**Background**

An operator of light robot arms and humanoids needs a powered rotary joint for wrists, heads and grippers. Motor, position sensing and drive electronics share one case, because only a supply and a data bus reach the joint. The operator runs and repairs its own robots. It needs 1,500 joints a year.

**Goals**

- Hold 4.9 kg on a level 100 mm lever: 4.8 N m rated, 10.5 N m peak. The load's centre may lie 50 mm ahead of the output face.
- Reach 180 deg/s at rated torque on 24 V, and turn without end stops.
- Draw at most 24 W at rated torque and 120 deg/s, continuously, in a room at up to 35 °C. The fixed link is aluminium and may carry heat away.
- Play at the output of 1 arcminute or less.
- Output angle known at switch-on, without a homing move, and resolved to 0.01 degree.
- Electronics exchangeable while the joint stays on its fixed link. Other worn parts exchangeable without scrapping the motor.

**Constraints**

- At most 60 mm across, 70 mm long and 420 g, without plugs.
- Fixed link: six M3 screws on a 45 mm circle.
- Driven link: 32 mm register, six M2.5 screws on a 24 mm circle, and three 3.5 mm dowels on the same circle, each midway between two screws. The output face stands 3.5 mm ahead of the fixed mounting face.
- Supply 24 V, at most 48 V. Supply and CAN arrive on an XT30 (2+2) plug, and a second such plug passes both on to the next joint, at up to 10 A.
- Dry indoor use. No grease may escape at the output.

The designer's answer:

**What the load asks of a 60 mm cylinder**

The rated load is 4.9 kg × 9.81 × 0.1 m = 4.8 N m. Every joint from driven link to fixed link must hold the 10.5 N m peak. The load's centre lies 50 mm ahead of the output face, and the output bearing's middle 11 mm behind it. In a wrist's worst pose, with the weight square to the line between them, the tilting moment is 48 N × √(0.1² + 0.061²) m = 5.6 N m.

Direct drive is out. A frameless motor 41 mm across with an 8 mm stack gives 0.09 N m rated, about a fiftieth of the need. The joint needs a high ratio with almost no play.

**A ratio of 101 without backlash**

One arcminute at a 14 mm tooth radius is 0.004 mm. A planetary train would have to keep the play of all its stages below that. A strain-wave set presses its teeth into mesh on two opposite sides, so I choose that, in size 11.

At 51:1 and 60% gear efficiency, rated torque would take 4.8 / (51 × 0.6) = 0.157 N m from the motor, which is too much. At 101:1 it takes 0.079 N m, and the peak takes 0.173 N m against the motor's 0.22. The flexspline has 202 teeth and the fixed circular spline 204. The cup is weakest around its 18 mm boss, where a 0.2 mm diaphragm carries the peak at 10,500 / (2π × 9² × 0.2) = 103 N/mm² in shear, before the cam's bending.

**Everything on one axis**

A motor beside the reducer would need 41 + 40 = 81 mm of width against 60 allowed. So the order from the front is output bearing, gear, motor, rear bearing wall, board and cover. The joint is 52 mm across and 60 mm long.

Two thin ball bearings could carry the output. Four-millimetre rows spread by 11 mm would see about 510 N each from the tilting moment, but they would use up the 70 mm length and need their preload set. One crossed-roller bearing, 30 × 41 × 5 mm, takes tilt, thrust and radial load in 5 mm.

**Joints that hold torque by friction**

Dowels and slots have play, so friction carries the torque. I take 0.12 for degreased faces and a preload of torque / (0.2 × diameter).

- Cup to flange: six M3 at 2 N m give 20 kN at a radius of 6.25 mm, or 15 N m. Two dowels in radial slots only clock the cup.
- Circular spline to bearing housing: eight M2.5 at 0.6 N m give 9.6 kN at 17.5 mm, or 20 N m.
- Bearing housing to front ring, through the bearing's outer ring: six M2.5 at 0.7 N m give 8.4 kN at about 19.5 mm, or 20 N m.

The front ring and the inner retainer each stop 0.15 mm short of the part they are screwed to or through, so each clamps its bearing ring without shims. The price is that their screws bend them across the gap. The torques of 0.7 and 0.22 N m are therefore limits.

**Keeping cam and spline on one centre**

The cam is pressed straight on the motor shaft, without a floating coupling that would add play, so the housings must hold it true. The circular spline does this itself. Its 31 mm pilot sits in the bearing housing and its 40 mm rim centres the motor housing. In each housing the spline seat and the bearing seat are bored in one chucking.

Two 10 × 15 × 4 mm ball bearings carry the shaft. The front one is flanged and shut in by a retaining ring, because the cam pushes both ways. The rear one slides under a wave washer, so shaft and case can grow by different amounts as they warm.

**Two angles read by one board**

The output's angle could be read at the front, but that needs a second board and wires past the motor. Instead the centre cap carries a 4.98 mm shaft back through the hollow motor shaft. A disc magnet on its end sits 0.8 mm from a chip under the driver board. The rotor's ring magnet passes a second chip on the same face. At 17 bits the output resolves 360 / 131,072 = 0.0027 degree. No wire crosses the moving joint, so it turns endlessly.

**Supply, bus and motor leads**

Two sockets, opposite each other, are wired in parallel on the board. The motor's five pins stand on its winding and pass through a slot in the rear wall, and the board is lowered onto them. The MOSFETs are rated for 100 V. Switching on 48 V could ring toward 96 V undamped, so a 47 µF electrolytic damps the leads and a diode clamps at 77 V. The gate driver bears 80 V. Six MOSFETs press a thermal pad against the cover.

**Bar stock at 1,500 a year**

The bearing and spline seats need grade 6 bores. A die casting would still have to be machined there, so the five case pieces are turned from 6061-T6, milled or drilled, and anodised black, with the fits masked. The flange is 420 stainless, since a seal lip runs on it and it grows with heat much as the bearing's ring does. The shaft is 420, ground on its journals. The magnet holder is 430, because it must carry flux. Gear set, motor, bearings, seals, magnets and sockets are bought.

**Closing it blind, opening it for repair**

Stator, rotor and rear wall go together first. The wave generator is then pressed on from the front, with the shaft's other end on an anvil, so no force passes through the balls. The reducer is built aside, with the circular spline slid over the still round cup in plain view. The spline's rim enters the motor housing before the wave generator, turning slowly, enters the cup. Front ring, cap, board and cover follow.

The fixed link holds only the front ring, so the rear stays free. Four cover screws and four board screws release the electronics, and the encoders are then calibrated again. For the gear, the joint comes off the arm, the cap draws out to the front, and six ring screws free the reducer. The cam is pulled off the shaft. To press on a new one, cover, board and magnet holder come off too, so that the shaft's rear end can rest on an anvil; the encoders are then calibrated again. No bond is broken.

**Check against the brief**

- Torque, 4.8 and 10.5 N m: the friction joints meet both by calculation, and the motor meets the rated one, with 0.079 N m of its 0.09. At peak the driver's 2.3 A limit governs: 2.3 × 0.076 × 101 × 0.6 = 10.6 N m, too close to call on an assumed efficiency. That must be measured, and the limit raised toward the 3 A of the motor's pins if the gear gives less. The cup joint is the weakest, at 15 N m. The gear's own strength at peak and its life are to be tested.
- Load 50 mm ahead: in the worst pose, tilt puts 5,600 × √2 / (12 × 17.75) = 37 N on the most loaded of 48 rollers, and the weight itself adds under 10 N. Even twice that sum, which covers peak torque, presses a roller 2 mm thick and 1.8 mm long at 0.418 × √(94 × 206,000 / (1.8 × 1)) = 1,370 N/mm², against the 4,000 of ISO 76. Met.
- 180 deg/s on 24 V: the motor turns at 3,030 rpm and generates 19.7 V. With winding losses I estimate 23 V. To be tested warm; a sagging battery will cost speed.
- 24 W: 22 W estimated, before a brake's coil draws its share; to be tested.
- Continuous duty at 35 °C: to be tested. About 12 W stays inside (22 W in, 10 W out). The case's 0.012 m² at 10 W/m²K would rise by 100 K in still air, so the fixed link must take most of it, and the path there leads through the output bearing's outer ring and the screws. This is the main thermal risk. With a poor link the case could near 135 °C and burn a hand. So the controller halts the joint when the winding's thermistor reads too hot, and leaves the load to the brake asked for below; until that brake is built in, a halt can drop the load. The limit must be found before release, in the same test, with the case still safe to touch.
- Backlash: about 20 arcseconds expected, to be tested.
- Angle at switch-on, 0.01 degree: resolution met at 0.0027. Accuracy depends on calibration.
- Endless turning: met.
- Repairs: met, though a failed stator takes its bonded housing with it. With cam, magnet holder and rear wall off, the shaft presses out to the rear and the motor's bearings can be changed.
- Size: 52 × 60 mm, met without a brake; with one, still open.
- Mass: the pieces add up to about 376 g, and that is specified. It is under 420 g, brake not counted; to be weighed.
- Link interfaces: six M3 on 45 mm; a 32 mm register, with six M2.5 and three 3.5 mm dowel holes midway between them on 24 mm; output face 3.5 mm ahead. Met.
- 48 V and 10 A passed on: the sockets are rated for 15 A. Board heating and the switch-on surge are to be tested, the latter with only 3 V between the clamp and the gate driver's limit, and 2 V to the 79 V that the electrolytic bears in a surge.
- Grease: a lip seal closes the output, and O-rings close the cap and the joint to the motor housing. At the seam behind the front ring only the clamped bearing ring holds it back. Leakage is to be tested.

One more hazard and one trade-off remain. There is no brake, so an unpowered joint can be driven back by its load, and an arm that loses its supply can drop 4.9 kg on someone. Before release the motor shaft needs a brake that holds without power, tried under load; whether one fits the 10 mm, 44 g and 2 W still free has to be worked out. Until then this need is missed, and the model below has no such brake. The rear is open at the sockets, which suits dry rooms only.

design.py (build123d, millimetres) builds the pieces and their assembly, and ends with product, the parts list, where each made piece names the folder of its shop programs. Its other words: bodies: what moves as one, the first standing still; joins: how the copies of a body hold; joints: a tree, each at 0 in the pose drawn; flexible: thin and springy; couples: gears, screws, belts and cables; cables: drawn only; order: each copy with the way it comes from, and how far; show: about six seconds of the product at work; stands: false if it is held, hung or bolted down; mounted: what a wall, door or bench holds; part_of: the larger machine; yearly: how many are made in a year; spec: the ratings, loads, sizes and flows of such a product; drives: what moves each axis; tools: tool points with their payload; unit: two parts of one bought reducer or screw; tolerances: datums, sizes and fits that matter, by piece. Part 1 of 2:

FILE: design.py
"""Strain-wave joint actuator, 52 x 60 mm, 101:1, with two encoders and its driver in the case.

Each piece is built about its own z axis, z pointing to the rear and x toward the visible socket.
A name that ends in _S is a station: millimetres behind the face of the output flange.
"""

import math

from build123d import *


# ---------------------------------------------------------------- case
CASE_D, WAIST_D, LENGTH = 52, 50.6, 60
RING_S, RING_END_S, MOTOR_S, WAIST_S, STEP_S, DRIVER_S, COVER_S, RIM_S = 3.5, 9.5, 16.3, 21.3, 37.4, 42.7, 54.3, 55.5
COVER_GAP = 0.2  # open seam ahead of the cover, which seats on the lugs inside
CLAMP_GAP = 0.15  # behind the front ring, the dark seam, and ahead of the retainer: each bears on its ring of the output bearing alone
SEAM, BREAK, LEAD = 0.15, 0.2, 0.3  # chamfers: at a seam, on a plain edge, as a lead-in
PILOT_D, PILOT_PLAY, PILOT_L = 41, 0.02, 1.5
BOND_GAP, WIDE_BOND_GAP, PRESS, LIGHT_PRESS, CLOSE_PLAY = 0.04, 0.1, 0.02, 0.01, 0.01  # on the diameter
END_PLAY = 0.5  # under a plug that stops on its shoulder

# Hole circles: diameter, count, first angle
RING_SCREWS, MOUNT_HOLES = (45, 6, 0), (45, 6, 30)
OUTPUT_HOLES, OUTPUT_DOWELS, CAP_SCREWS = (24, 6, 45), (24, 3, 15), (11, 6, 0)
RETAINER_SCREWS, CUP_SCREWS, SPLINE_SCREWS = (26, 6, 0), (12.5, 6, 30), (35, 8, 22.5)
HOUSING_SCREWS, HOUSING_DOWEL, CUP_DOWELS = (45, 4, 15), (46, 1, 260), (14, 2, 0)

# Uneven hole circles: diameter, angles
BOARD_SCREWS, BOARD_DOWELS = (39, (35, 145, 215, 325)), (38, (135, 315))
COVER_SCREWS = (44, (60, 120, 230, 300))  # one stands 10 degrees off, so that board and cover seat one way only

# ISO 261 coarse threads, ISO 273 clearance holes, ISO 4762 heads (diameter, key)
PITCH = {1.6: 0.35, 2: 0.4, 2.5: 0.45, 3: 0.5}
CLEAR = {1.6: 1.8, 2: 2.2, 2.5: 2.7, 3: 3.2}
HEAD = {1.6: (3, 1.5), 2: (3.8, 1.5), 2.5: (4.5, 2), 3: (5.5, 2.5)}
RING_SCREW, CAP_SCREW = (2.5, 16), (1.6, 4)  # thread, length
RETAINER_SCREW, CUP_SCREW, SPLINE_SCREW, CASE_SCREW = (2, 5), (3, 8), (2.5, 8), (2, 6)
BUTTON_HEAD = {2: (3.5, 1.3, 1.3), 2.5: (4.7, 1.4, 1.5)}  # ISO 7380: diameter, height, key
DOWEL_D, DOWEL_L, DOWEL_DEEP, DOWEL_PLAY = 2.5, 6, 4, 0.1  # ISO 8734
BOARD_DOWEL_DEEP, BOARD_DOWEL_HOLE, BOARD_DOWEL_SLOT = 3, 2.55, 3.1  # the board has one hole and one slot

# ---------------------------------------------------------------- output
FLANGE_D, OUTPUT_THREAD, OUTPUT_DOWEL_D = 32, 2.5, 3.5
OUTPUT_THREAD_L, OUTPUT_DOWEL_L = 5, 4
ROLLER_BEARING, ROLLER_S = (30, 41, 5), 8.5  # bore, outside, width
ROLLER_D, ROLLERS = 2, 48
RETAINER_S, BOSS_D, CUP_S, CUP_PILOT_D = 12, 18, 13.8, 7
LIGHTENING_HOLES, LIGHTENING_D, LIGHTENING_L = (24, 6, 30), 4.2, 4.3
CAP_D, CAP_GAP, CAP_BORE_D, CAP_BORE_L = 15, 0.1, 3.2, 1.7
CAP_T, STEM_D, STEM_END_S, STEM_GROOVE_S, SHAFT_WAY_D = 3, 6.5, 8, 4.8, 5.4
STEM_O_RING, CASE_O_RING, O_GROOVE_W = (5, 1), (39, 1), 1.4  # bore, cord
RETAINER_D, RETAINER_BORE, RETAINER_T, RETAINER_FLOOR, RETAINER_SPOT_D = 33.6, 18.4, 3.5, 2.2, 3.8
CLAMP_D, CLAMP_T = 18, 1.5

# ---------------------------------------------------------------- front ring and band
RING_BORE, RING_CHAMFER, MOUNT_THREAD = 32.6, 0.5, 3
POCKET_W, POCKET_DEEP, POCKET_ROUND = 5.2, 2.5, 1.2
LIP_SEAL, RING_LIP = (32, 38, 3), 1  # shaft, seat, width
BAND_BORE, BAND_WALL_S = 37.4, 17
BAND_SPIGOT_D, BAND_SPIGOT_L, BAND_GROOVE_D, BAND_GROOVE_AT = 40.9, 2.9, 39.4, 0.5  # carries the O-ring and centres nothing

# ---------------------------------------------------------------- strain-wave set, size 11
CUP_TEETH, SPLINE_TEETH, TOOTH_H = 202, 204, 0.2
RATIO = CUP_TEETH // (SPLINE_TEETH - CUP_TEETH)
SPLINE_D, SPLINE_BORE, SPLINE_W, SPLINE_S, SPLINE_SEAT_S = 40, 28.3, 5, 21, 19.6
SPLINE_PILOT_D, SPLINE_PILOT_L, SPLINE_MOUTH_D = 31, 2, 29
CUP_BORE, CUP_WALL, CUP_BOSS_D, CUP_BOSS_T, CUP_DOWEL_SLOT = 27.4, 0.2, 18, 2.2, 2.7
CAM_D, CAM_LIFT, CAM_BORE, CAM_FLAT, FLAT_PLAY, CAM_S, CAM_W = 20.4, 0.14, 8, 3.5, 0.06, 21.5, 4.6
FLEX_BALL_D, FLEX_BALLS, FLEX_W = 2.4, 21, 4.2

# ---------------------------------------------------------------- motor
STATOR_BORE, STATOR_S, STACK, YOKE_T, TOOTH_W, SHOE_T, SLOT_OPENING, SLOTS = 24, 32.5, 8, 2, 2.8, 0.9, 1.6, 12
COIL_T, COIL_FROM_R, COIL_TO_R, END_TURN, STAR_RING_T = 1.7, 13.3, 18, 2, 0.4
AIR_GAP, MAGNET_T, MAGNET_ARC, POLES, ROTOR_BORE = 0.35, 1.5, 21, 14, 16
MOTOR_BEARING, FRONT_BEARING_S, REAR_BEARING_S = (10, 15, 4), 26.7, 43.7
BEARING_FLANGE_D, BEARING_FLANGE_T = 16.5, 0.8  # of the front bearing
FLANGE_ROOM_D, FRONT_BOSS_D, FRONT_BOSS_END_S = 17, 20, 32
CIRCLIP_GROOVE_D, CIRCLIP_GROOVE_W, CIRCLIP_W, CIRCLIP_T, CIRCLIP_ARC = 17.8, 0.55, 1.4, 0.45, 335  # shuts the flange in, against the cam's thrust when the joint brakes
JOURNAL_D = MOTOR_BEARING[0] + 0.005  # the middle of a k5 seat
FRONT_SEAT_D, REAR_SEAT_D = MOTOR_BEARING[1] - LIGHT_PRESS, MOTOR_BEARING[1] + CLOSE_PLAY  # the front ring is fast; the rear one slides under the wave washer
BEARING_LIP_D, BEARING_BOSS_D, SHOULDER_D = 13.2, 18, 11.4
WALL_S, WALL_END_S, COIL_ROOM_D = 27.8, 29.7, 39
SHAFT_END_S, SHAFT_BORE, SHAFT_HOLLOW_D, ROTOR_COLLAR_D, ROTOR_COLLAR_L = 47.9, 5.5, 7, 18, 0.8
WASHER_D, WASHER_BORE, WASHER_FITTED, WASHER_FREE, WASHER_T, WASHER_WAVES = 14.8, 12.5, 0.5, 0.9, 0.2, 3

# ---------------------------------------------------------------- encoders
# The output's magnet is a solid disc on the axis, and gives its chip 80 mT. It is smaller than its shaft, so both draw out to the front with the cap.
# The rotor's ring has the motor's 14 poles, which cancel on the axis; over its rim the field turns evenly, at 40 mT.
SMALL_BEARING, SMALL_BEARING_S = (5, 8, 2.5), 42
ENCODER_SHAFT_D = SMALL_BEARING[0] - PILOT_PLAY  # slides in its bearing
OUTPUT_MAGNET, OUTPUT_MAGNET_S, MAGNET_POCKET_L = (4, 2), 48.7, 1.5  # diameter, thickness
RING_MAGNET, RING_MAGNET_S, RING_READ_R, RING_READ_ANGLE = (16, 21, 1), 50, 10.7, 225  # bore, outside, thickness
HOLDER_S, HOLDER_BORE, HOLDER_COLLAR_D, HOLDER_ROOM_D, HOLDER_FLANGE_T = 44.6, 6.4, 12, 10, 0.8
SMALL_SEAT_D = SMALL_BEARING[1] - LIGHT_PRESS  # takes the small bearing, and behind it the holder's plug

# ---------------------------------------------------------------- driver housing, board and cover
WINDOW_W, WINDOW_S, WINDOW_BEVEL = 13.4, 47.2, 1
MARKS_S, MARK_W, MARK_DEEP = (45.7, 47.6, 49.5), 0.4, 0.3
WEB_S, FLOOR_S, BOSS_END_S, LUG_S = 43.6, 45, 48.8, 53.2
CAVITY_D, COVER_PILOT_D, MAGNET_ROOM_D, LUG_W, CORNER_R = 49.2, 49.4, 33, 4.8, 2.1
THERMISTOR, THERMISTOR_R, THERMISTOR_ANGLE = (1.6, 1.6, 0.8), 14.2, 120
BOARD_D, BOARD_T, BOARD_S, BOARD_PLAY = 46, 1.6, 52.6, 0.4
BOARD_TAB_X, BOARD_TAB_R = 24.8, 0.6  # the board's edge in the window, behind the socket
CROWN_D, CROWN_CHAMFER, CROWN_ROOM_D, COVER_T, COVER_BOSS_W, COVER_POCKET_W = 47, 1.5, 44, 1.3, 6.2, 4.4
RIM_CHAMFER = 0.4
PAD, PAD_SQUEEZE = (12.6, 6.6, 1.5), 0.4  # thermal pad
SERVICE_WINDOW, SWITCH_WINDOW, WINDOW_R = (5.6, 7.6), (3.2, 6), 1.1
LIGHT_PIPE_D, LIGHT_PIPE_L, LIGHT_HEAD_D, LIGHT_HEAD_T = 3, 4.5, 4, 0.4

# XT30 (2+2) socket: two power pins 5 apart in a keyed cavity, two CAN pins beside them
SOCKET_W, SOCKET_H, SOCKET_L, SOCKET_FACE_R, SOCKET_WALL, SOCKET_DEEP = 13, 5.2, 10, 25, 0.5, 7
POWER_CAVITY_W, SIGNAL_CAVITY_W, SOCKET_RIB = 8.7, 2.8, (1.4, 0.7)
POWER_PIN_D, POWER_PINS_Y, POWER_TAIL_X = 1.6, (4.1, -0.9), 13.4
SIGNAL_PIN_D, SIGNAL_PINS_Y, SIGNAL_TAIL_X = 0.6, (-3.9, -5.3), 13.9
POWER_PIN_BACK, SIGNAL_PIN_BACK = 0.5, 2.5  # from the mouth: the supply and its ground meet before the bus does
LEG_D, LEG_X, LEGS_Y = 0.6, 21.9, (-5.5, 5.5)  # two soldered legs near the mouth hold the shell down
PIN_HOLE_PLAY, PIN_STICKS_OUT = 0.2, 0.6
SOCKET_ANGLES = (0, 180)

# The motor's plug stands on its winding and is guided by a slot in the rear wall; the board is lowered onto its five pins
MOTOR_PLUG, MOTOR_PLUG_Y, MOTOR_PLUG_PLAY = (12, 3.2, 5.1), 13.7, 0.15
MOTOR_PIN, MOTOR_PIN_PITCH, MOTOR_PINS, MOTOR_PIN_HELD, MOTOR_PIN_END_S = 0.5, 2, 5, 4.5, 50.7
MOTOR_SOCKET, MOTOR_SOCKET_DEEP = (10.4, 2.4, 4.5), 3.5

# Places on the board
FET, FET_COLUMNS, FET_ROWS = (3.3, 3.3, 1), (-4.6, 0, 4.6), (18.8, 14.6)
OUTPUT_CHIP, MOTOR_CHIP = (4.4, 5, 1.1), (3, 3, 0.9)
SERVICE_SOCKET, SERVICE_AT = (4.2, 7, 4), (18.2, 0)
SWITCH, SWITCH_AT = (2.6, 5.4, 2.5), (-18.2, 0)
LIGHT_AT = (-10.5, -10.5)
BULK_CAN, BULK_AT, BULK_LEAD_D, BULK_LEADS_Y, BULK_LEAD_L = (6.3, 11), (-9, -17.3), 0.5, (1.25, -1.25), 1.5  # lies under the board; its leads are bent this far from the can

# ---------------------------------------------------------------- sizes that follow
RING_L = RING_END_S - RING_S
BAND_S = RING_END_S + CLAMP_GAP
BAND_L = MOTOR_S - BAND_S
ROLLER_END_S = ROLLER_S + ROLLER_BEARING[2]
HUB_END_S = RETAINER_S - CLAMP_GAP
CLAMP_S = CUP_S + CUP_BOSS_T
SPLINE_END_S = SPLINE_S + SPLINE_W
SHAFT_S = CAM_S
FRONT_BEARING_END_S = FRONT_BEARING_S + MOTOR_BEARING[2]
FLANGE_SEAT_S, CIRCLIP_END_S = FRONT_BEARING_END_S - BEARING_FLANGE_T, FRONT_BEARING_END_S + CIRCLIP_GROOVE_W
WASHER_S = REAR_BEARING_S + MOTOR_BEARING[2]
STATOR_END_S = STATOR_S + STACK
WINDING_END_S = STATOR_END_S + END_TURN
MOTOR_PIN_S = WINDING_END_S + MOTOR_PLUG[2] - MOTOR_PIN_HELD
MOTOR_PINS_X = [(k - (MOTOR_PINS - 1) / 2) * MOTOR_PIN_PITCH for k in range(MOTOR_PINS)]
MOTOR_L = DRIVER_S - MOTOR_S
DRIVER_L = COVER_S - COVER_GAP - DRIVER_S
COVER_L = LENGTH - COVER_S
BOARD_END_S = BOARD_S + BOARD_T
PAD_S = BOARD_END_S + FET[2] - PAD_SQUEEZE
PAD_Y = sum(FET_ROWS) / 2
STEM_SEAT_S, ENCODER_SHAFT_END_S = STEM_END_S + END_PLAY, OUTPUT_MAGNET_S + MAGNET_POCKET_L
HOLDER_FLANGE_S, HOLDER_END_S = RING_MAGNET_S - HOLDER_FLANGE_T, RING_MAGNET_S + RING_MAGNET[2]
DOWEL_HOLE_L, BOARD_DOWEL_HOLE_L = DOWEL_DEEP + END_PLAY, BOARD_DOWEL_DEEP + END_PLAY
BEVEL_L, BEVEL_X = WINDOW_W - 4.2, CASE_D / 2 + BREAK

FRONT, REAR = (Align.CENTER, Align.CENTER, Align.MAX), (Align.CENTER, Align.CENTER, Align.MIN)


def polar(r, angle):
    return r * math.cos(math.radians(angle)), r * math.sin(math.radians(angle))


def angles(pattern):
    """The angles of an even or an uneven hole circle."""
    if len(pattern) == 2:
        return list(pattern[1])
    return [pattern[2] + 360 * k / pattern[1] for k in range(pattern[1])]


def spots(pattern):
    return [polar(pattern[0] / 2, a) for a in angles(pattern)]


def holes_at(pattern, z=0):
    return Locations(*[(x, y, z) for x, y in spots(pattern)])


def thread_depth(screw, grip):
    """Full thread for a screw that first passes through grip: 1.5 pitches past its tip."""
    return round(screw[1] - grip + 1.5 * PITCH[screw[0]] + 0.05, 1)


def drill_depth(thread, depth):
    return depth + 2 * PITCH[thread]


def tapped(thread, depth, way):
    """A blind thread, and the tap drill's hole beyond it, toward the FRONT or the REAR."""
    Cylinder(thread / 2, depth, align=way, mode=Mode.SUBTRACT)
    Cylinder((thread - PITCH[thread]) / 2, drill_depth(thread, depth), align=way, mode=Mode.SUBTRACT)


def outline(corners, origin=0):
    """Points (r, z) of a turned section from its corners (diameter, station, chamfer), measured from origin."""
    plain = [Vector(c[0] / 2, c[1] - origin) for c in corners]
    points = []
    for k, (corner, p) in enumerate(zip(corners, plain)):
        ends = (plain[k - 1], plain[(k + 1) % len(plain)])
        points += [p + (q - p).normalized() * corner[2] for q in ends] if len(corner) > 2 else [p]
    return [(round(p.X, 4), round(p.Y, 4)) for p in points]


def section(points):
    """The half section that is revolved about z."""
    with BuildSketch(Plane.XZ, mode=Mode.PRIVATE) as sketch:
        with BuildLine():
            Polyline(*points, close=True)
        make_face()
    return sketch.sketch


def ring_section(bore, outside, width, edge):
    return section(outline([(bore, 0, edge), (outside, 0, edge), (outside, width, edge), (bore, width, edge)]))


def scalloped(diameter, lugs, radius):
    """A circle less lugs (pattern, width) that reach in from its wall, with the corners rounded."""
    with BuildSketch(mode=Mode.PRIVATE) as sketch:
        Circle(diameter / 2)
        for pattern, width in lugs:
            for a in angles(pattern):
                middle = polar(pattern[0] / 2 + width, a)
                SlotCenterPoint(middle, polar(pattern[0] / 2, a), width, mode=Mode.SUBTRACT)
        offset(amount=-radius)
        offset(amount=radius)
    return sketch.sketch


# ================================================================ turned sections, outside from the front, then inside from the rear
FLANGE_SECTION = outline([
    (CAP_D + 2 * CAP_GAP, 0, CAP_GAP), (FLANGE_D, 0, LEAD), (FLANGE_D, ROLLER_S), (ROLLER_BEARING[0], ROLLER_S),
    (ROLLER_BEARING[0], HUB_END_S, LEAD), (BOSS_D, HUB_END_S), (BOSS_D, CUP_S, BREAK), (CUP_PILOT_D - CLOSE_PLAY, CUP_S),
    (CUP_PILOT_D - CLOSE_PLAY, CLAMP_S + CLAMP_T, LEAD),
    (SHAFT_WAY_D, CLAMP_S + CLAMP_T), (SHAFT_WAY_D, STEM_SEAT_S), (STEM_D, STEM_SEAT_S), (STEM_D, CAP_T, LEAD), (CAP_D + 2 * CAP_GAP, CAP_T)])

CAP_SECTION = outline([
    (0, 0), (CAP_D, 0, CAP_GAP), (CAP_D, CAP_T, BREAK), (STEM_D - PILOT_PLAY, CAP_T),
    (STEM_D - PILOT_PLAY, STEM_GROOVE_S), (STEM_O_RING[0], STEM_GROOVE_S), (STEM_O_RING[0], STEM_GROOVE_S + O_GROOVE_W),
    (STEM_D - PILOT_PLAY, STEM_GROOVE_S + O_GROOVE_W), (STEM_D - PILOT_PLAY, STEM_END_S, LEAD), (ENCODER_SHAFT_D, STEM_END_S, LEAD),
    (ENCODER_SHAFT_D, ENCODER_SHAFT_END_S, BREAK),
    (OUTPUT_MAGNET[0] + BOND_GAP, ENCODER_SHAFT_END_S), (OUTPUT_MAGNET[0] + BOND_GAP, OUTPUT_MAGNET_S), (0, OUTPUT_MAGNET_S)])

RETAINER_SECTION = outline([
    (RETAINER_BORE, RETAINER_S, BREAK), (ROLLER_BEARING[0] - BOND_GAP, RETAINER_S, LEAD), (ROLLER_BEARING[0] - BOND_GAP, ROLLER_END_S),
    (RETAINER_D, ROLLER_END_S), (RETAINER_D, RETAINER_S + RETAINER_T, LEAD), (RETAINER_BORE, RETAINER_S + RETAINER_T, BREAK)], RETAINER_S)

CLAMP_SECTION = outline([(CUP_PILOT_D, 0, LEAD), (CLAMP_D, 0, LEAD), (CLAMP_D, CLAMP_T), (CUP_PILOT_D, CLAMP_T)])

RING_SECTION = outline([
    (RING_BORE, RING_S), (CASE_D, RING_S, RING_CHAMFER), (CASE_D, RING_END_S, CAP_GAP), (ROLLER_BEARING[1] + PILOT_PLAY, RING_END_S, BREAK),
    (ROLLER_BEARING[1] + PILOT_PLAY, ROLLER_S), (LIP_SEAL[1], ROLLER_S, LEAD), (LIP_SEAL[1], RING_S + RING_LIP), (RING_BORE, RING_S + RING_LIP)], RING_S)

BAND_SECTION = outline([
    (ROLLER_BEARING[1], BAND_S, LEAD), (CASE_D, BAND_S, CAP_GAP), (CASE_D, MOTOR_S, SEAM), (BAND_SPIGOT_D, MOTOR_S),
    (BAND_SPIGOT_D, MOTOR_S + BAND_GROOVE_AT), (BAND_GROOVE_D, MOTOR_S + BAND_GROOVE_AT), (BAND_GROOVE_D, MOTOR_S + BAND_GROOVE_AT + O_GROOVE_W),
    (BAND_SPIGOT_D, MOTOR_S + BAND_GROOVE_AT + O_GROOVE_W), (BAND_SPIGOT_D, MOTOR_S + BAND_SPIGOT_L, LEAD),
    (BAND_GROOVE_D, MOTOR_S + BAND_SPIGOT_L), (BAND_GROOVE_D, SPLINE_S, BREAK),
    (SPLINE_PILOT_D, SPLINE_S, BREAK), (SPLINE_PILOT_D, BAND_WALL_S), (BAND_BORE, BAND_WALL_S), (BAND_BORE, ROLLER_END_S), (ROLLER_BEARING[1], ROLLER_END_S)], BAND_S)

MOTOR_HOUSING_SECTION = outline([
    (PILOT_D, MOTOR_S, LEAD), (CASE_D, MOTOR_S, SEAM), (CASE_D, WAIST_S, LEAD), (WAIST_D, WAIST_S), (WAIST_D, STEP_S),
    (CASE_D, STEP_S + (CASE_D - WAIST_D) / 2), (CASE_D, DRIVER_S, SEAM),
    (PILOT_D, DRIVER_S, LEAD), (PILOT_D, STATOR_S), (COIL_ROOM_D, STATOR_S), (COIL_ROOM_D, FRONT_BOSS_END_S),
    (FLANGE_ROOM_D, FRONT_BOSS_END_S, BREAK), (FLANGE_ROOM_D, CIRCLIP_END_S), (CIRCLIP_GROOVE_D, CIRCLIP_END_S),
    (CIRCLIP_GROOVE_D, FRONT_BEARING_END_S), (FLANGE_ROOM_D, FRONT_BEARING_END_S), (FLANGE_ROOM_D, FLANGE_SEAT_S),
    (FRONT_SEAT_D, FLANGE_SEAT_S, BREAK), (FRONT_SEAT_D, WALL_S),
    (SPLINE_D, WALL_S), (SPLINE_D, SPLINE_SEAT_S, LEAD), (PILOT_D, SPLINE_SEAT_S)], MOTOR_S)

MOTOR_SHAFT_SECTION = outline([
    (SHAFT_BORE, SHAFT_S), (CAM_BORE + PRESS, SHAFT_S, LEAD), (CAM_BORE + PRESS, CAM_S + CAM_W), (JOURNAL_D, CAM_S + CAM_W, LEAD),
    (JOURNAL_D, FRONT_BEARING_END_S), (SHOULDER_D, FRONT_BEARING_END_S), (SHOULDER_D, STATOR_S), (ROTOR_BORE - BOND_GAP, STATOR_S, LEAD),
    (ROTOR_BORE - BOND_GAP, STATOR_END_S), (ROTOR_COLLAR_D, STATOR_END_S), (ROTOR_COLLAR_D, STATOR_END_S + ROTOR_COLLAR_L, BREAK),
    (SHOULDER_D, STATOR_END_S + ROTOR_COLLAR_L), (SHOULDER_D, REAR_BEARING_S), (JOURNAL_D, REAR_BEARING_S), (JOURNAL_D, SHAFT_END_S, LEAD),
    (SMALL_SEAT_D, SHAFT_END_S, BREAK), (SMALL_SEAT_D, SMALL_BEARING_S), (SHAFT_HOLLOW_D, SMALL_BEARING_S),
    (SHAFT_HOLLOW_D, STATOR_S), (SHAFT_BORE, STATOR_S)], SHAFT_S)

HOLDER_SECTION = outline([
    (HOLDER_BORE, HOLDER_S), (SMALL_BEARING[1], HOLDER_S, LEAD), (SMALL_BEARING[1], SHAFT_END_S), (HOLDER_COLLAR_D, SHAFT_END_S, BREAK),
    (HOLDER_COLLAR_D, HOLDER_FLANGE_S), (RING_MAGNET[1], HOLDER_FLANGE_S), (RING_MAGNET[1], RING_MAGNET_S),
    (RING_MAGNET[0] - BOND_GAP, RING_MAGNET_S), (RING_MAGNET[0] - BOND_GAP, HOLDER_END_S, LEAD),
    (HOLDER_ROOM_D, HOLDER_END_S, BREAK), (HOLDER_ROOM_D, OUTPUT_MAGNET_S), (HOLDER_BORE, OUTPUT_MAGNET_S)], HOLDER_S)

DRIVER_HOUSING_SECTION = outline([
    (COIL_ROOM_D, DRIVER_S - PILOT_L), (PILOT_D - PILOT_PLAY, DRIVER_S - PILOT_L, LEAD), (PILOT_D - PILOT_PLAY, DRIVER_S), (CASE_D, DRIVER_S, SEAM),
    (CASE_D, DRIVER_S + DRIVER_L, CAP_GAP),
    (COVER_PILOT_D, DRIVER_S + DRIVER_L, LEAD), (COVER_PILOT_D, LUG_S), (MAGNET_ROOM_D, LUG_S), (MAGNET_ROOM_D, BOSS_END_S),
    (BEARING_LIP_D, BOSS_END_S), (BEARING_LIP_D, WASHER_S + WASHER_FITTED), (REAR_SEAT_D, WASHER_S + WASHER_FITTED), (REAR_SEAT_D, WEB_S, LEAD),
    (COIL_ROOM_D, WEB_S)], DRIVER_S)

COVER_SECTION = outline([
    (0, LUG_S), (COVER_PILOT_D - 0.1, LUG_S, LEAD), (COVER_PILOT_D - 0.1, COVER_S), (CASE_D, COVER_S, CAP_GAP), (CASE_D, RIM_S, RIM_CHAMFER),
    (CROWN_D, RIM_S), (CROWN_D, LENGTH, CROWN_CHAMFER), (0, LENGTH)], COVER_S)

# Depths of the blind threads
CAP_THREAD_L = thread_depth(CAP_SCREW, CAP_T - CAP_BORE_L)
RETAINER_THREAD_L = thread_depth(RETAINER_SCREW, RETAINER_FLOOR + CLAMP_GAP)
CUP_THREAD_L = thread_depth(CUP_SCREW, CUP_BOSS_T + CLAMP_T)
RING_THREAD_L = thread_depth(RING_SCREW, MOTOR_S - RING_S - POCKET_DEEP)
HOUSING_THREAD_L = thread_depth(CASE_SCREW, FLOOR_S - DRIVER_S)
BOARD_THREAD_L = thread_depth(CASE_SCREW, BOARD_T)
COVER_THREAD_L = thread_depth(CASE_SCREW, RIM_S - LUG_S)


# ================================================================ milled outlines
def ring_face():
    """The front ring's outline, with a pocket open to the rim for each screw head."""
    return scalloped(CASE_D, [(RING_SCREWS, POCKET_W)], POCKET_ROUND)


def housing_rooms():
    """The driver housing's room: outline and floor station, round the board and ahead of it."""
    return [(scalloped(CAVITY_D, [(COVER_SCREWS, LUG_W)], CORNER_R), BOARD_S),
            (scalloped(CAVITY_D, [(COVER_SCREWS, LUG_W), (BOARD_SCREWS, LUG_W), (BOARD_DOWELS, LUG_W)], CORNER_R), FLOOR_S)]


def cover_rooms():
    """The cover's room: outline and floor station, over the board's rim, over the thermal pad, and beside it."""
    bosses = [(COVER_SCREWS, COVER_BOSS_W)]
    with BuildSketch(mode=Mode.PRIVATE) as beside_pad:
        add(scalloped(CROWN_ROOM_D, bosses, CORNER_R))
        with Locations((0, PAD_Y - PAD[1] / 2)):
            Rectangle(CROWN_ROOM_D, CROWN_ROOM_D, align=(Align.CENTER, Align.MIN), mode=Mode.SUBTRACT)
        fillet(beside_pad.vertices().group_by(Axis.Y)[-1], CORNER_R)
    return [(scalloped(BOARD_D + 2 * BOARD_PLAY, bosses, CORNER_R), BOARD_END_S + BOARD_PLAY),
            (scalloped(CROWN_ROOM_D, bosses, CORNER_R), PAD_S + PAD[2]),
            (beside_pad.sketch, LENGTH - COVER_T)]


def plug_slot():
    """Guides the motor's plug through the rear bearing wall."""
    with BuildSketch(mode=Mode.PRIVATE) as slot:
        with Locations((0, MOTOR_PLUG_Y)):
            SlotOverall(MOTOR_PLUG[0] + 2 * MOTOR_PLUG_PLAY, MOTOR_PLUG[1] + 2 * MOTOR_PLUG_PLAY)
    return slot.sketch


def cover_windows():
    """Over the serial port and over the terminator switch."""
    with BuildSketch(mode=Mode.PRIVATE) as windows:
        for place, size in ((SERVICE_AT, SERVICE_WINDOW), (SWITCH_AT, SWITCH_WINDOW)):
            with Locations(place):
                RectangleRounded(*size, WINDOW_R)
    return windows.faces().sort_by(Axis.X, reverse=True)


def board_outline():
    """Round, with a notch for each boss of the cover and a tab under each power socket."""
    with BuildSketch(mode=Mode.PRIVATE) as face:
        add(scalloped(BOARD_D, [(COVER_SCREWS, COVER_BOSS_W + 2 * BOARD_PLAY)], CORNER_R - BOARD_PLAY))
        Rectangle(2 * BOARD_TAB_X, SOCKET_W)
        fillet(face.vertices().filter_by(lambda v: abs(abs(v.Y) - SOCKET_W / 2) < 1e-4), BOARD_TAB_R)
    return face.sketch


# ================================================================ made pieces
def make_output_flange():
    with BuildPart() as flange:
        revolve(section(FLANGE_SECTION), Axis.Z)
        with holes_at(OUTPUT_HOLES):
            tapped(OUTPUT_THREAD, OUTPUT_THREAD_L, REAR)
        with holes_at(OUTPUT_DOWELS):  # H7
            Cylinder(OUTPUT_DOWEL_D / 2, OUTPUT_DOWEL_L, align=REAR, mode=Mode.SUBTRACT)
        with holes_at(CAP_SCREWS, CAP_T):
            tapped(CAP_SCREW[0], CAP_THREAD_L, REAR)
        with holes_at(RETAINER_SCREWS, HUB_END_S):
            tapped(RETAINER_SCREW[0], RETAINER_THREAD_L, FRONT)
        with holes_at(CUP_SCREWS, CUP_S):
            tapped(CUP_SCREW[0], CUP_THREAD_L, FRONT)
        with holes_at(CUP_DOWELS, CUP_S):
            Cylinder((DOWEL_D - PRESS) / 2, DOWEL_HOLE_L, align=FRONT, mode=Mode.SUBTRACT)
        with holes_at(LIGHTENING_HOLES, HUB_END_S):
            Cylinder(LIGHTENING_D / 2, LIGHTENING_L, align=FRONT, mode=Mode.SUBTRACT)
    return flange.part


def make_centre_cap():
    """In one piece with the shaft that carries the output's magnet back to the board."""
    with BuildPart() as cap:
        revolve(section(CAP_SECTION), Axis.Z)
        with holes_at(CAP_SCREWS):
            Hole(CLEAR[CAP_SCREW[0]] / 2)
            Cylinder(CAP_BORE_D / 2, CAP_BORE_L, align=REAR, mode=Mode.SUBTRACT)
    return cap.part


def make_bearing_retainer():
    with BuildPart() as retainer:
        revolve(section(RETAINER_SECTION), Axis.Z)
        with holes_at(RETAINER_SCREWS, RETAINER_FLOOR):
            Hole(CLEAR[RETAINER_SCREW[0]] / 2)
            Cylinder(RETAINER_SPOT_D / 2, RETAINER_T, align=REAR, mode=Mode.SUBTRACT)
    return retainer.part


def make_cup_clamp():
    with BuildPart() as clamp:
        revolve(section(CLAMP_SECTION), Axis.Z)
        with holes_at(CUP_SCREWS):
            Hole(CLEAR[CUP_SCREW[0]] / 2)
    return clamp.part


def make_front_ring():
    with BuildPart() as ring:
        extrude(ring_face(), POCKET_DEEP)
        chamfer(ring.faces().sort_by(Axis.Z)[0].edges(), RING_CHAMFER)
        with Locations((0, 0, POCKET_DEEP)):
            Cylinder(CASE_D / 2, RING_L - POCKET_DEEP, align=REAR)
        revolve(section(RING_SECTION), Axis.Z, mode=Mode.INTERSECT)
        with holes_at(RING_SCREWS):
            Hole(CLEAR[RING_SCREW[0]] / 2)
        with holes_at(MOUNT_HOLES):
            Hole(MOUNT_THREAD / 2)
    return ring.part


def make_bearing_housing():
    with BuildPart() as band:
        revolve(section(BAND_SECTION), Axis.Z)
        with holes_at(RING_SCREWS):
            Hole(CLEAR[RING_SCREW[0]] / 2)
        with holes_at(SPLINE_SCREWS, SPLINE_S - BAND_S):
            Cylinder(SPLINE_SCREW[0] / 2, SPLINE_S - BAND_WALL_S, align=FRONT, mode=Mode.SUBTRACT)
    return band.part


def make_motor_housing():
    with BuildPart() as housing:
        revolve(section(MOTOR_HOUSING_SECTION), Axis.Z)
        with BuildSketch(Plane.XY.offset(WALL_END_S - MOTOR_S)):  # room for the end turns
            Circle(COIL_ROOM_D / 2)
            Circle(FRONT_BOSS_D / 2, mode=Mode.SUBTRACT)
        extrude(amount=STACK, mode=Mode.SUBTRACT)
        with holes_at(RING_SCREWS):
            tapped(RING_SCREW[0], RING_THREAD_L, REAR)
        with holes_at(HOUSING_SCREWS, MOTOR_L):
            tapped(CASE_SCREW[0], HOUSING_THREAD_L, FRONT)
        with holes_at(HOUSING_DOWEL, MOTOR_L):
            Cylinder((DOWEL_D - PRESS) / 2, DOWEL_HOLE_L, align=FRONT, mode=Mode.SUBTRACT)
    return housing.part


def make_motor_shaft():
    with BuildPart() as shaft:
        revolve(section(MOTOR_SHAFT_SECTION), Axis.Z)
        with Locations((CAM_FLAT, 0, 0)):  # clocks the cam, which is pressed on
            Box(CAM_BORE, CAM_BORE, CAM_W, align=(Align.MIN, Align.CENTER, Align.MIN), mode=Mode.SUBTRACT)
    return shaft.part


def make_magnet_holder():
    """Back iron of the rotor's ring, and a screen between it and the output's magnet. A puller draws it by the rim of its flange."""
    with BuildPart() as holder:
        revolve(section(HOLDER_SECTION), Axis.Z)
    return holder.part


def make_driver_housing():
    window_z = WINDOW_S - DRIVER_S
    with BuildPart() as housing:
        revolve(section(DRIVER_HOUSING_SECTION), Axis.Z)
        for room, floor in housing_rooms():
            with BuildSketch(Plane.XY.offset(floor - DRIVER_S)):
                add(room)
                Circle(BEARING_BOSS_D / 2, mode=Mode.SUBTRACT)
            extrude(amount=DRIVER_L, mode=Mode.SUBTRACT)
        with BuildSketch(Plane.XY.offset(window_z)):  # socket windows
            with PolarLocations(CASE_D / 2, len(SOCKET_ANGLES)):
                Rectangle(SOCKET_L, WINDOW_W)
        extrude(amount=DRIVER_L, mode=Mode.SUBTRACT)
        with BuildSketch(Plane.XY.offset(window_z)):  # their lead-in for the plug
            with PolarLocations(BEVEL_X, len(SOCKET_ANGLES)):
                SlotCenterToCenter(BEVEL_L, 2 * (WINDOW_BEVEL + BREAK), rotation=90)
        extrude(amount=-WINDOW_BEVEL - CAP_GAP, taper=45, mode=Mode.SUBTRACT)
        with Locations(*[(0, -CASE_D / 2, s - DRIVER_S) for s in MARKS_S]):
            Box(CASE_D, 2 * MARK_DEEP, MARK_W, mode=Mode.SUBTRACT)
        extrude(plug_slot(), FLOOR_S - DRIVER_S, mode=Mode.SUBTRACT)
        with holes_at(HOUSING_SCREWS):
            Hole(CLEAR[CASE_SCREW[0]] / 2)
        with holes_at(HOUSING_DOWEL):
            Hole((DOWEL_D + DOWEL_PLAY) / 2)
        with holes_at(BOARD_SCREWS, BOARD_S - DRIVER_S):
            tapped(CASE_SCREW[0], BOARD_THREAD_L, FRONT)
        with holes_at(BOARD_DOWELS, BOARD_S - DRIVER_S):
            Cylinder((DOWEL_D - PRESS) / 2, BOARD_DOWEL_HOLE_L, align=FRONT, mode=Mode.SUBTRACT)
        with holes_at(COVER_SCREWS, LUG_S - DRIVER_S):
            tapped(CASE_SCREW[0], COVER_THREAD_L, FRONT)
    return housing.part


def make_rear_cover():
    with BuildPart() as cover:
        revolve(section(COVER_SECTION), Axis.Z)
        for room, floor in cover_rooms():
            with BuildSketch(Plane.XY.offset(floor - COVER_S)):
                add(room)
            extrude(amount=LUG_S - floor, mode=Mode.SUBTRACT)
        with Locations((0, 0, BOARD_END_S + BOARD_PLAY - COVER_S)):  # over the board's two tabs
            Box(2 * CASE_D, WINDOW_W, COVER_L, align=FRONT, mode=Mode.SUBTRACT)
        with BuildSketch(Plane.XY.offset(RIM_S - COVER_S)):  # pockets of the screw heads
            for a in angles(COVER_SCREWS):
                SlotCenterPoint(polar(CASE_D / 2, a), polar(COVER_SCREWS[0] / 2, a), COVER_POCKET_W)
        extrude(amount=COVER_L, mode=Mode.SUBTRACT)
        for window in cover_windows():
            extrude(window, COVER_L, mode=Mode.SUBTRACT)
        with Locations((*LIGHT_AT, COVER_L)):
            CounterBoreHole(LIGHT_PIPE_D / 2, LIGHT_HEAD_D / 2, LIGHT_HEAD_T)
        with holes_at(COVER_SCREWS):
            Hole(CLEAR[CASE_SCREW[0]] / 2)
    return cover.part


def make_driver_board():
    with BuildPart() as board:
        extrude(board_outline(), BOARD_T)
        with holes_at(BOARD_SCREWS):
            Hole(CLEAR[CASE_SCREW[0]] / 2)
        with BuildSketch():
            with Locations(spots(BOARD_DOWELS)[0]):
                Circle(BOARD_DOWEL_HOLE / 2)
            with Locations(spots(BOARD_DOWELS)[1]):
                SlotOverall(BOARD_DOWEL_SLOT, BOARD_DOWEL_HOLE, rotation=angles(BOARD_DOWELS)[1])
        extrude(amount=BOARD_T, mode=Mode.SUBTRACT)
        for d, x, ys in ((POWER_PIN_D, POWER_TAIL_X, POWER_PINS_Y), (SIGNAL_PIN_D, SIGNAL_TAIL_X, SIGNAL_PINS_Y), (LEG_D, LEG_X, LEGS_Y)):
            with PolarLocations(0, len(SOCKET_ANGLES)), Locations(*[(x, y) for y in ys]):
                Hole((d + PIN_HOLE_PLAY) / 2)
        with Locations(BULK_AT), Locations(*[(0, y) for y in BULK_LEADS_Y]):
            Hole((BULK_LEAD_D + PIN_HOLE_PLAY) / 2)
    return board.part


# ================================================================ bought: gear set
def toothed(count, inner_d):
    """A disc with count teeth that stand TOOTH_H over inner_d."""
    flanks = ((0, 0), (0.3, TOOTH_H), (0.5, TOOTH_H), (0.8, 0))
    with BuildSketch(mode=Mode.PRIVATE) as disc:
        Polygon(*[polar(inner_d / 2 + h, 360 * (k + along) / count) for k in range(count) for along, h in flanks], align=None)
    return disc.sketch


def make_circular_spline():
    """The pilot at its front centres it in the bearing housing, and its rim centres the motor housing."""
    outside, pilot, nose = SPLINE_D - CLOSE_PLAY, SPLINE_PILOT_D - CLOSE_PLAY, SPLINE_S - SPLINE_PILOT_L
    with BuildPart() as spline:
        revolve(section(outline([
            (SPLINE_MOUTH_D, nose), (pilot, nose, LEAD), (pilot, SPLINE_S), (outside, SPLINE_S, LEAD), (outside, SPLINE_END_S, LEAD),
            (CUP_BORE, SPLINE_END_S), (CUP_BORE, SPLINE_S), (SPLINE_MOUTH_D, SPLINE_S)], SPLINE_S)), Axis.Z)
        with holes_at(SPLINE_SCREWS):
            Hole(CLEAR[SPLINE_SCREW[0]] / 2)
        extrude(toothed(SPLINE_TEETH, SPLINE_BORE), SPLINE_W, mode=Mode.SUBTRACT)
    return spline.part


def make_flexspline():
    """Drawn round, as it is sold, though the cam presses its teeth into mesh at two opposite places"""
    wall_d, mouth = CUP_BORE + 2 * CUP_WALL, SPLINE_END_S - CAP_GAP
    with BuildPart() as cup:
        revolve(section(outline([
            (CUP_PILOT_D, CUP_S, LEAD), (CUP_BOSS_D, CUP_S, BREAK), (CUP_BOSS_D, CLAMP_S - CUP_WALL), (wall_d, CLAMP_S - CUP_WALL, 0.6),
            (wall_d, mouth), (CUP_BORE, mouth), (CUP_BORE, CLAMP_S, 0.5), (CUP_PILOT_D, CLAMP_S)], CUP_S)), Axis.Z)
        with holes_at(CUP_SCREWS):
            Hole(CLEAR[CUP_SCREW[0]] / 2)
        with BuildSketch():  # radial slots: the pilot centres the cup, and the dowels only clock it
            with PolarLocations(CUP_DOWELS[0] / 2, *CUP_DOWELS[1:]):
                SlotOverall(CUP_DOWEL_SLOT, DOWEL_D + PILOT_PLAY)
        extrude(amount=CUP_BOSS_T, mode=Mode.SUBTRACT)
        with BuildSketch(Plane.XY.offset(SPLINE_S - CUP_S)):
            add(toothed(CUP_TEETH, wall_d + BOND_GAP))
            Circle(CUP_BORE / 2, mode=Mode.SUBTRACT)
        extrude(amount=mouth - SPLINE_S)
    return cup.part


def make_wave_generator():
    """The elliptical cam, with a flat in its H7 bore, and holes for a puller."""
    with BuildPart() as cam:
        with BuildSketch():
            Ellipse(CAM_D / 2 + CAM_LIFT, CAM_D / 2 - CAM_LIFT)
            Circle(CAM_BORE / 2, mode=Mode.SUBTRACT)
            with Locations((CAM_FLAT + FLAT_PLAY, 0)):
                Rectangle(CAM_BORE / 4, CAM_BORE, align=(Align.MIN, Align.CENTER))
        extrude(amount=CAM_W)
        with PolarLocations((CAM_D + CAM_BORE) / 4, 6, 30):
            Hole((CAM_D - CAM_BORE) / 7)
        chamfer(cam.edges().filter_by(GeomType.CIRCLE).filter_by(lambda e: abs(e.radius - CAM_BORE / 2) < 1e-4), BREAK)
    return cam.part


def make_flexible_bearing():
    """Two thin rings with their balls; the outer ring is drawn round"""
    pitch_d, race = (CAM_D + CUP_BORE) / 2, FLEX_BALL_D - 0.2
    with BuildPart() as bearing:
        with BuildSketch():
            Circle((pitch_d - race) / 2)
            Ellipse(CAM_D / 2 + CAM_LIFT, CAM_D / 2 - CAM_LIFT, mode=Mode.SUBTRACT)
        extrude(amount=FLEX_W)
        revolve(ring_section(pitch_d + race, CUP_BORE - BOND_GAP, FLEX_W, BREAK), Axis.Z)
        with Locations((0, 0, FLEX_W / 2)), PolarLocations(pitch_d / 2, FLEX_BALLS):
            Sphere(FLEX_BALL_D / 2)
    return bearing.part


# ================================================================ bought: motor
def make_motor_stator():
    outside, shoe = (PILOT_D - WIDE_BOND_GAP) / 2, STATOR_BORE / 2 + SHOE_T
    with BuildPart() as core:
        with BuildSketch():
            Circle(outside)
            Circle(outside - YOKE_T, mode=Mode.SUBTRACT)
            Circle(shoe)
            with PolarLocations(shoe, SLOTS, 180 / SLOTS):
                Rectangle(3 * SHOE_T, SLOT_OPENING, mode=Mode.SUBTRACT)
            with PolarLocations((outside + shoe - YOKE_T) / 2, SLOTS):
                Rectangle(outside - shoe - YOKE_T + SHOE_T, TOOTH_W)
            Circle(STATOR_BORE / 2, mode=Mode.SUBTRACT)
        extrude(amount=STACK)
    return core.part


def make_stator_winding():
    """Twelve tooth coils and the ring that joins them in star."""
    with BuildPart() as winding:
        with BuildSketch(Plane.YZ.offset(COIL_FROM_R)):
            with Locations((0, STACK / 2)):
                RectangleRounded(TOOTH_W + 2 * COIL_T, STACK + 2 * END_TURN, END_TURN)
                Rectangle(TOOTH_W, STACK, mode=Mode.SUBTRACT)
        coil = extrude(amount=COIL_TO_R - COIL_FROM_R, mode=Mode.PRIVATE)
        with PolarLocations(0, SLOTS):
            add(coil)
        with BuildSketch(Plane.XY.offset(STACK + END_TURN - STAR_RING_T)):
            Circle(COIL_TO_R - BREAK)
            Circle(COIL_TO_R - END_TURN, mode=Mode.SUBTRACT)
        extrude(amount=2 * STAR_RING_T)
    return winding.part


def make_thermistor():
    with BuildPart() as bead:
        Box(*THERMISTOR, align=REAR)
    return bead.part


def make_motor_rotor():
    outside = STATOR_BORE / 2 - AIR_GAP
    with BuildPart() as rotor:
        revolve(ring_section(ROTOR_BORE, 2 * (outside - MAGNET_T), STACK, BREAK), Axis.Z)
        magnet = revolve(section([(outside - MAGNET_T, BREAK), (outside, BREAK), (outside, STACK - BREAK), (outside - MAGNET_T, STACK - BREAK)]), Axis.Z, MAGNET_ARC, mode=Mode.PRIVATE)
        with PolarLocations(0, POLES):
            add(magnet)
    return rotor.part


# ================================================================ bought: bearings, seals, magnets, fasteners
def make_roller_bearing_inner():
    """The inner ring, with the crossed rollers in its vee."""
    bore, outside, width = ROLLER_BEARING
    pitch_d, vee = (bore + outside) / 2, ROLLER_D / math.sqrt(2)
    land = pitch_d - 1
    with BuildPart() as ring:
        revolve(section(outline([
            (bore, 0, BREAK), (land, 0), (land, width / 2 - vee + 0.55), (pitch_d - 2 * vee + 0.1, width / 2), (land, width / 2 + vee - 0.55), (land, width), (bore, width, BREAK)])), Axis.Z)
        for k, lean in enumerate((45, -45)):
            with Locations((0, 0, width / 2)), PolarLocations(pitch_d / 2, ROLLERS // 2, k * 360 / ROLLERS):
                Cylinder(ROLLER_D / 2, ROLLER_D - 0.2, rotation=(0, lean, 0))
    return ring.part


def make_roller_bearing_outer():
    bore, outside, width = ROLLER_BEARING
    pitch_d, vee = (bore + outside) / 2, ROLLER_D / math.sqrt(2) + BOND_GAP
    land = pitch_d - 0.9
    with BuildPart() as ring:
        revolve(section(outline([
            (land, BREAK), (pitch_d + 1, BREAK), (pitch_d + 1, 0), (outside, 0, BREAK), (outside, width, BREAK), (pitch_d + 1, width), (pitch_d + 1, width - BREAK), (land, width - BREAK),
            (land, width / 2 + vee), (pitch_d, width / 2 + vee), (pitch_d + 2 * vee, width / 2), (pitch_d, width / 2 - vee), (land, width / 2 - vee)])), Axis.Z)
    return ring.part


def ball_ring(size, balls, outer):
    """One ring of a sealed ball bearing; balls and seals go with the outer one."""
    bore, outside, width = size
    pitch_r, race, seal = (bore + outside) / 4, 0.3 * (outside - bore), 0.3
    ball_r = race * 0.45
    with BuildPart() as ring:
        if outer:
            revolve(section(outline([
                (bore + race + 0.1, seal), (outside - race, seal), (outside - race, 0), (outside, 0, SEAM), (outside, width, SEAM),
                (outside - race, width), (outside - race, width - seal), (bore + race + 0.1, width - seal), (bore + race + 0.1, width - 2 * seal),
                (outside - race, width - 2 * seal), (outside - race, 2 * seal), (bore + race + 0.1, 2 * seal)])), Axis.Z)
            with Locations((0, 0, width / 2)), PolarLocations(pitch_r, balls):
                Sphere(ball_r, rotation=(0, 90, 0))
        else:
            revolve(section(outline([(bore, 0, SEAM), (bore + race, 0), (bore + race, width), (bore, width, SEAM)])), Axis.Z)
            with Locations((0, 0, width / 2)):
                Torus(pitch_r, ball_r + PILOT_PLAY, mode=Mode.SUBTRACT)
    return ring.part


def make_motor_bearing_inner():
    return ball_ring(MOTOR_BEARING, 11, False)


def make_motor_bearing_outer():
    return ball_ring(MOTOR_BEARING, 11, True)

def make_flanged_bearing_outer():
    with BuildPart() as ring:
        add(make_motor_bearing_outer())
        with BuildSketch(Plane.XY.offset(MOTOR_BEARING[2])):
            Circle(BEARING_FLANGE_D / 2)
            Circle(MOTOR_BEARING[1] / 2 - LEAD, mode=Mode.SUBTRACT)
        extrude(amount=-BEARING_FLANGE_T)
    return ring.part


def make_flanged_bearing_inner():
    return ball_ring(MOTOR_BEARING, 11, False)


def make_encoder_bearing_inner():
    return ball_ring(SMALL_BEARING, 8, False)


def make_encoder_bearing_outer():
    return ball_ring(SMALL_BEARING, 8, True)


def make_lip_seal():
    """The lip points at the grease, and is drawn 0.1 into the flange; the rubber rim is oversize in its seat."""
    shaft, seat, width = LIP_SEAL
    with BuildPart() as seal:
        revolve(section(outline([
            (shaft + 1, 0), (seat + CAP_GAP, 0, LEAD), (seat + CAP_GAP, width), (seat - 1.8, width), (seat - 1.8, 0.9), (shaft + 1.8, 0.9),
            (shaft + 1.4, width - 0.4), (shaft + 0.4, width - 0.4), (shaft - 0.2, width - 1)])), Axis.Z)
    return seal.part


def o_ring(bore, cord):
    with BuildPart() as ring:
        Torus((bore + cord) / 2, cord / 2)
    return ring.part


def make_cap_o_ring():
    return o_ring(*STEM_O_RING)


def make_case_o_ring():
    return o_ring(*CASE_O_RING)


def make_output_magnet():
    with BuildPart() as disc:
        Cylinder(OUTPUT_MAGNET[0] / 2, OUTPUT_MAGNET[1], align=REAR)
        chamfer(disc.edges().filter_by(GeomType.CIRCLE), SEAM)
    return disc.part


def make_ring_magnet():
    with BuildPart() as ring:
        revolve(ring_section(*RING_MAGNET, CAP_GAP), Axis.Z)
    return ring.part


def make_wave_washer():
    """Drawn at its free height, so that its crests reach into the bearing and the wall that they press apart."""
    with BuildPart() as washer:
        for k in range(13):
            with BuildSketch(Plane.XZ.rotated((0, 0, 30 * k / WASHER_WAVES))):
                with Locations(((WASHER_D + WASHER_BORE) / 4, WASHER_FITTED / 2 + (WASHER_FREE - WASHER_T) / 2 * math.cos(k * math.pi / 6))):
                    Rectangle((WASHER_D - WASHER_BORE) / 2, WASHER_T)
        wave = loft(mode=Mode.PRIVATE)
        with PolarLocations(0, WASHER_WAVES):
            add(wave)
    return washer.part


def make_retaining_ring():
    """A flat ring without lugs, as it lies in its groove."""
    with BuildPart() as ring:
        with BuildSketch(Plane.XZ):
            with Locations((CIRCLIP_GROOVE_D / 2, 0)):
                Rectangle(CIRCLIP_W, CIRCLIP_T, align=(Align.MAX, Align.MAX))
        revolve(axis=Axis.Z, revolution_arc=CIRCLIP_ARC)
    return ring.part


def make_dowel():
    with BuildPart() as pin:
        Cylinder(DOWEL_D / 2, DOWEL_L, align=REAR)
        chamfer(pin.edges().filter_by(GeomType.CIRCLE), BREAK)
    return pin.part


def socket_screw(thread, length):
    """ISO 4762: the head stands on z = 0, the shank points to -z."""
    head, key = HEAD[thread]
    with BuildPart() as screw:
        revolve(section(outline([(0, -length), (thread, -length, 0.12 * thread), (thread, 0), (head, 0), (head, thread, 0.1 * thread), (0, thread)])), Axis.Z)
        with BuildSketch(Plane.XY.offset(thread)):
            RegularPolygon(key / 2, 6, major_radius=False, rotation=30)
        extrude(amount=-0.55 * thread, mode=Mode.SUBTRACT)
    return screw.part


def button_screw(thread, length):
    """ISO 7380: the head stands on z = 0, the shank points to -z."""
    head, height, key = BUTTON_HEAD[thread]
    with BuildPart() as screw:
        with BuildSketch(Plane.XZ):
            with BuildLine():
                Polyline((0.4 * head / 2, height), (0, height), (0, -length), (thread / 2 - LEAD, -length), (thread / 2, LEAD - length), (thread / 2, 0), (head / 2, 0), (head / 2, BREAK))
                RadiusArc((head / 2, BREAK), (0.4 * head / 2, height), -0.6 * head)
            make_face()
        revolve(axis=Axis.Z)
        with BuildSketch(Plane.XY.offset(height)):
            RegularPolygon(key / 2, 6, major_radius=False, rotation=30)
        extrude(amount=-0.7 * height, mode=Mode.SUBTRACT)
    return screw.part


def make_ring_screw():
    return socket_screw(*RING_SCREW)


def make_cap_screw():
    return socket_screw(*CAP_SCREW)


def make_retainer_screw():
    """The low head leaves the retainer a thick floor."""
    return button_screw(*RETAINER_SCREW)


def make_cup_screw():
    return socket_screw(*CUP_SCREW)


def make_spline_screw():
    """The low head clears the motor housing's wall."""
    return button_screw(*SPLINE_SCREW)


def make_case_screw():
    return socket_screw(*CASE_SCREW)


# ================================================================ bought: electrical parts
def make_power_socket():
    """The XT30 (2+2) shell: its mouth lies in x = 0, and it hangs under the board at z = 0."""
    cavity_h = SOCKET_H - 2 * SOCKET_WALL
    with BuildPart() as shell:
        Box(SOCKET_L, SOCKET_W, SOCKET_H, align=(Align.MAX, Align.CENTER, Align.MAX))
        with BuildSketch(Plane.YZ) as mouth:
            with Locations((SOCKET_W / 2 - SOCKET_WALL, -SOCKET_H / 2)):
                Rectangle(POWER_CAVITY_W, cavity_h, align=(Align.MAX, Align.CENTER))
            fillet(mouth.vertices().group_by(Axis.X)[0], 0.45 * cavity_h)  # the round end keys the plug
            with Locations((SOCKET_WALL - SOCKET_W / 2, -SOCKET_H / 2)):
                Rectangle(SIGNAL_CAVITY_W, cavity_h, align=(Align.MIN, Align.CENTER))
            with Locations((sum(POWER_PINS_Y) / 2, -SOCKET_WALL)):  # rib between the two poles
                Trapezoid(*SOCKET_RIB, 60, rotation=180, align=(Align.CENTER, Align.MIN), mode=Mode.SUBTRACT)
        extrude(amount=-SOCKET_DEEP, mode=Mode.SUBTRACT)
        for d, ys in ((POWER_PIN_D, POWER_PINS_Y), (SIGNAL_PIN_D, SIGNAL_PINS_Y)):
            with BuildSketch(Plane.YZ):
                with Locations(*[(y, -SOCKET_H / 2) for y in ys]):
                    Circle(d / 2)
            extrude(amount=-SOCKET_L, mode=Mode.SUBTRACT)
    return shell.part


def socket_pin(d, tip, tail_x):
    """A contact, bent up through the board; x = 0 is the socket's mouth."""
    back, low = tail_x - SOCKET_FACE_R, -SOCKET_H / 2
    with BuildPart() as pin:
        with BuildLine(Plane.XZ):
            FilletPolyline((-tip, low), (back, low), (back, BOARD_T + PIN_STICKS_OUT), radius=0.7 * d)
        with BuildSketch(Plane.YZ.offset(-tip)):
            with Locations((0, low)):
                Circle(d / 2)
        sweep()
        chamfer(pin.faces().sort_by(Axis.X)[-1].edges(), 0.2 * d)
    return pin.part


def make_power_pin():
    return socket_pin(POWER_PIN_D, POWER_PIN_BACK, POWER_TAIL_X)


def make_signal_pin():
    return socket_pin(SIGNAL_PIN_D, SIGNAL_PIN_BACK, SIGNAL_TAIL_X)


def make_socket_leg():
    """The part that stands out of the shell; it ends flush with the board's top."""
    with BuildPart() as leg:
        Cylinder(LEG_D / 2, BOARD_T, align=REAR)
    return leg.part


def make_bulk_capacitor():
    """The can lies under the board at z = 0, on a bead of neutral silicone; its leads are bent up through the board at x = 0."""
    radius, length = BULK_CAN[0] / 2, BULK_CAN[1]
    with BuildPart() as capacitor:
        with BuildSketch(Plane.YZ.offset(BULK_LEAD_L)):
            with Locations((0, -radius)):
                Circle(radius)
        extrude(amount=length)
        fillet(capacitor.edges().filter_by(GeomType.CIRCLE), LEAD)
        for y in BULK_LEADS_Y:
            with BuildLine():
                FilletPolyline((BULK_LEAD_L, y, -radius), (0, y, -radius), (0, y, BOARD_T + PIN_STICKS_OUT), radius=BULK_LEAD_D)
            with BuildSketch(Plane.YZ.offset(BULK_LEAD_L)):
                with Locations((y, -radius)):
                    Circle(BULK_LEAD_D / 2)
            sweep()
    return capacitor.part


def block(size, way):
    with BuildPart() as body:
        Box(*size, align=way)
    return body.part


def make_mosfet():
    return block(FET, REAR)


def make_output_chip():
    return block(OUTPUT_CHIP, FRONT)


def make_motor_chip():
    return block(MOTOR_CHIP, FRONT)


def make_thermal_pad():
    return block(PAD, REAR)


def make_motor_socket():
    """A socket strip of 2 mm pitch under the board, with a funnel for each pin."""
    with BuildPart() as socket:
        Box(*MOTOR_SOCKET, align=FRONT)
        with BuildSketch(Plane.XY.offset(-MOTOR_SOCKET[2])):
            with Locations(*[(x, 0) for x in MOTOR_PINS_X]):
                Rectangle(MOTOR_PIN, MOTOR_PIN)
        extrude(amount=MOTOR_SOCKET_DEEP, mode=Mode.SUBTRACT)
        chamfer([e for wire in socket.faces().sort_by(Axis.Z)[0].inner_wires() for e in wire.edges()], MOTOR_PIN)
    return socket.part
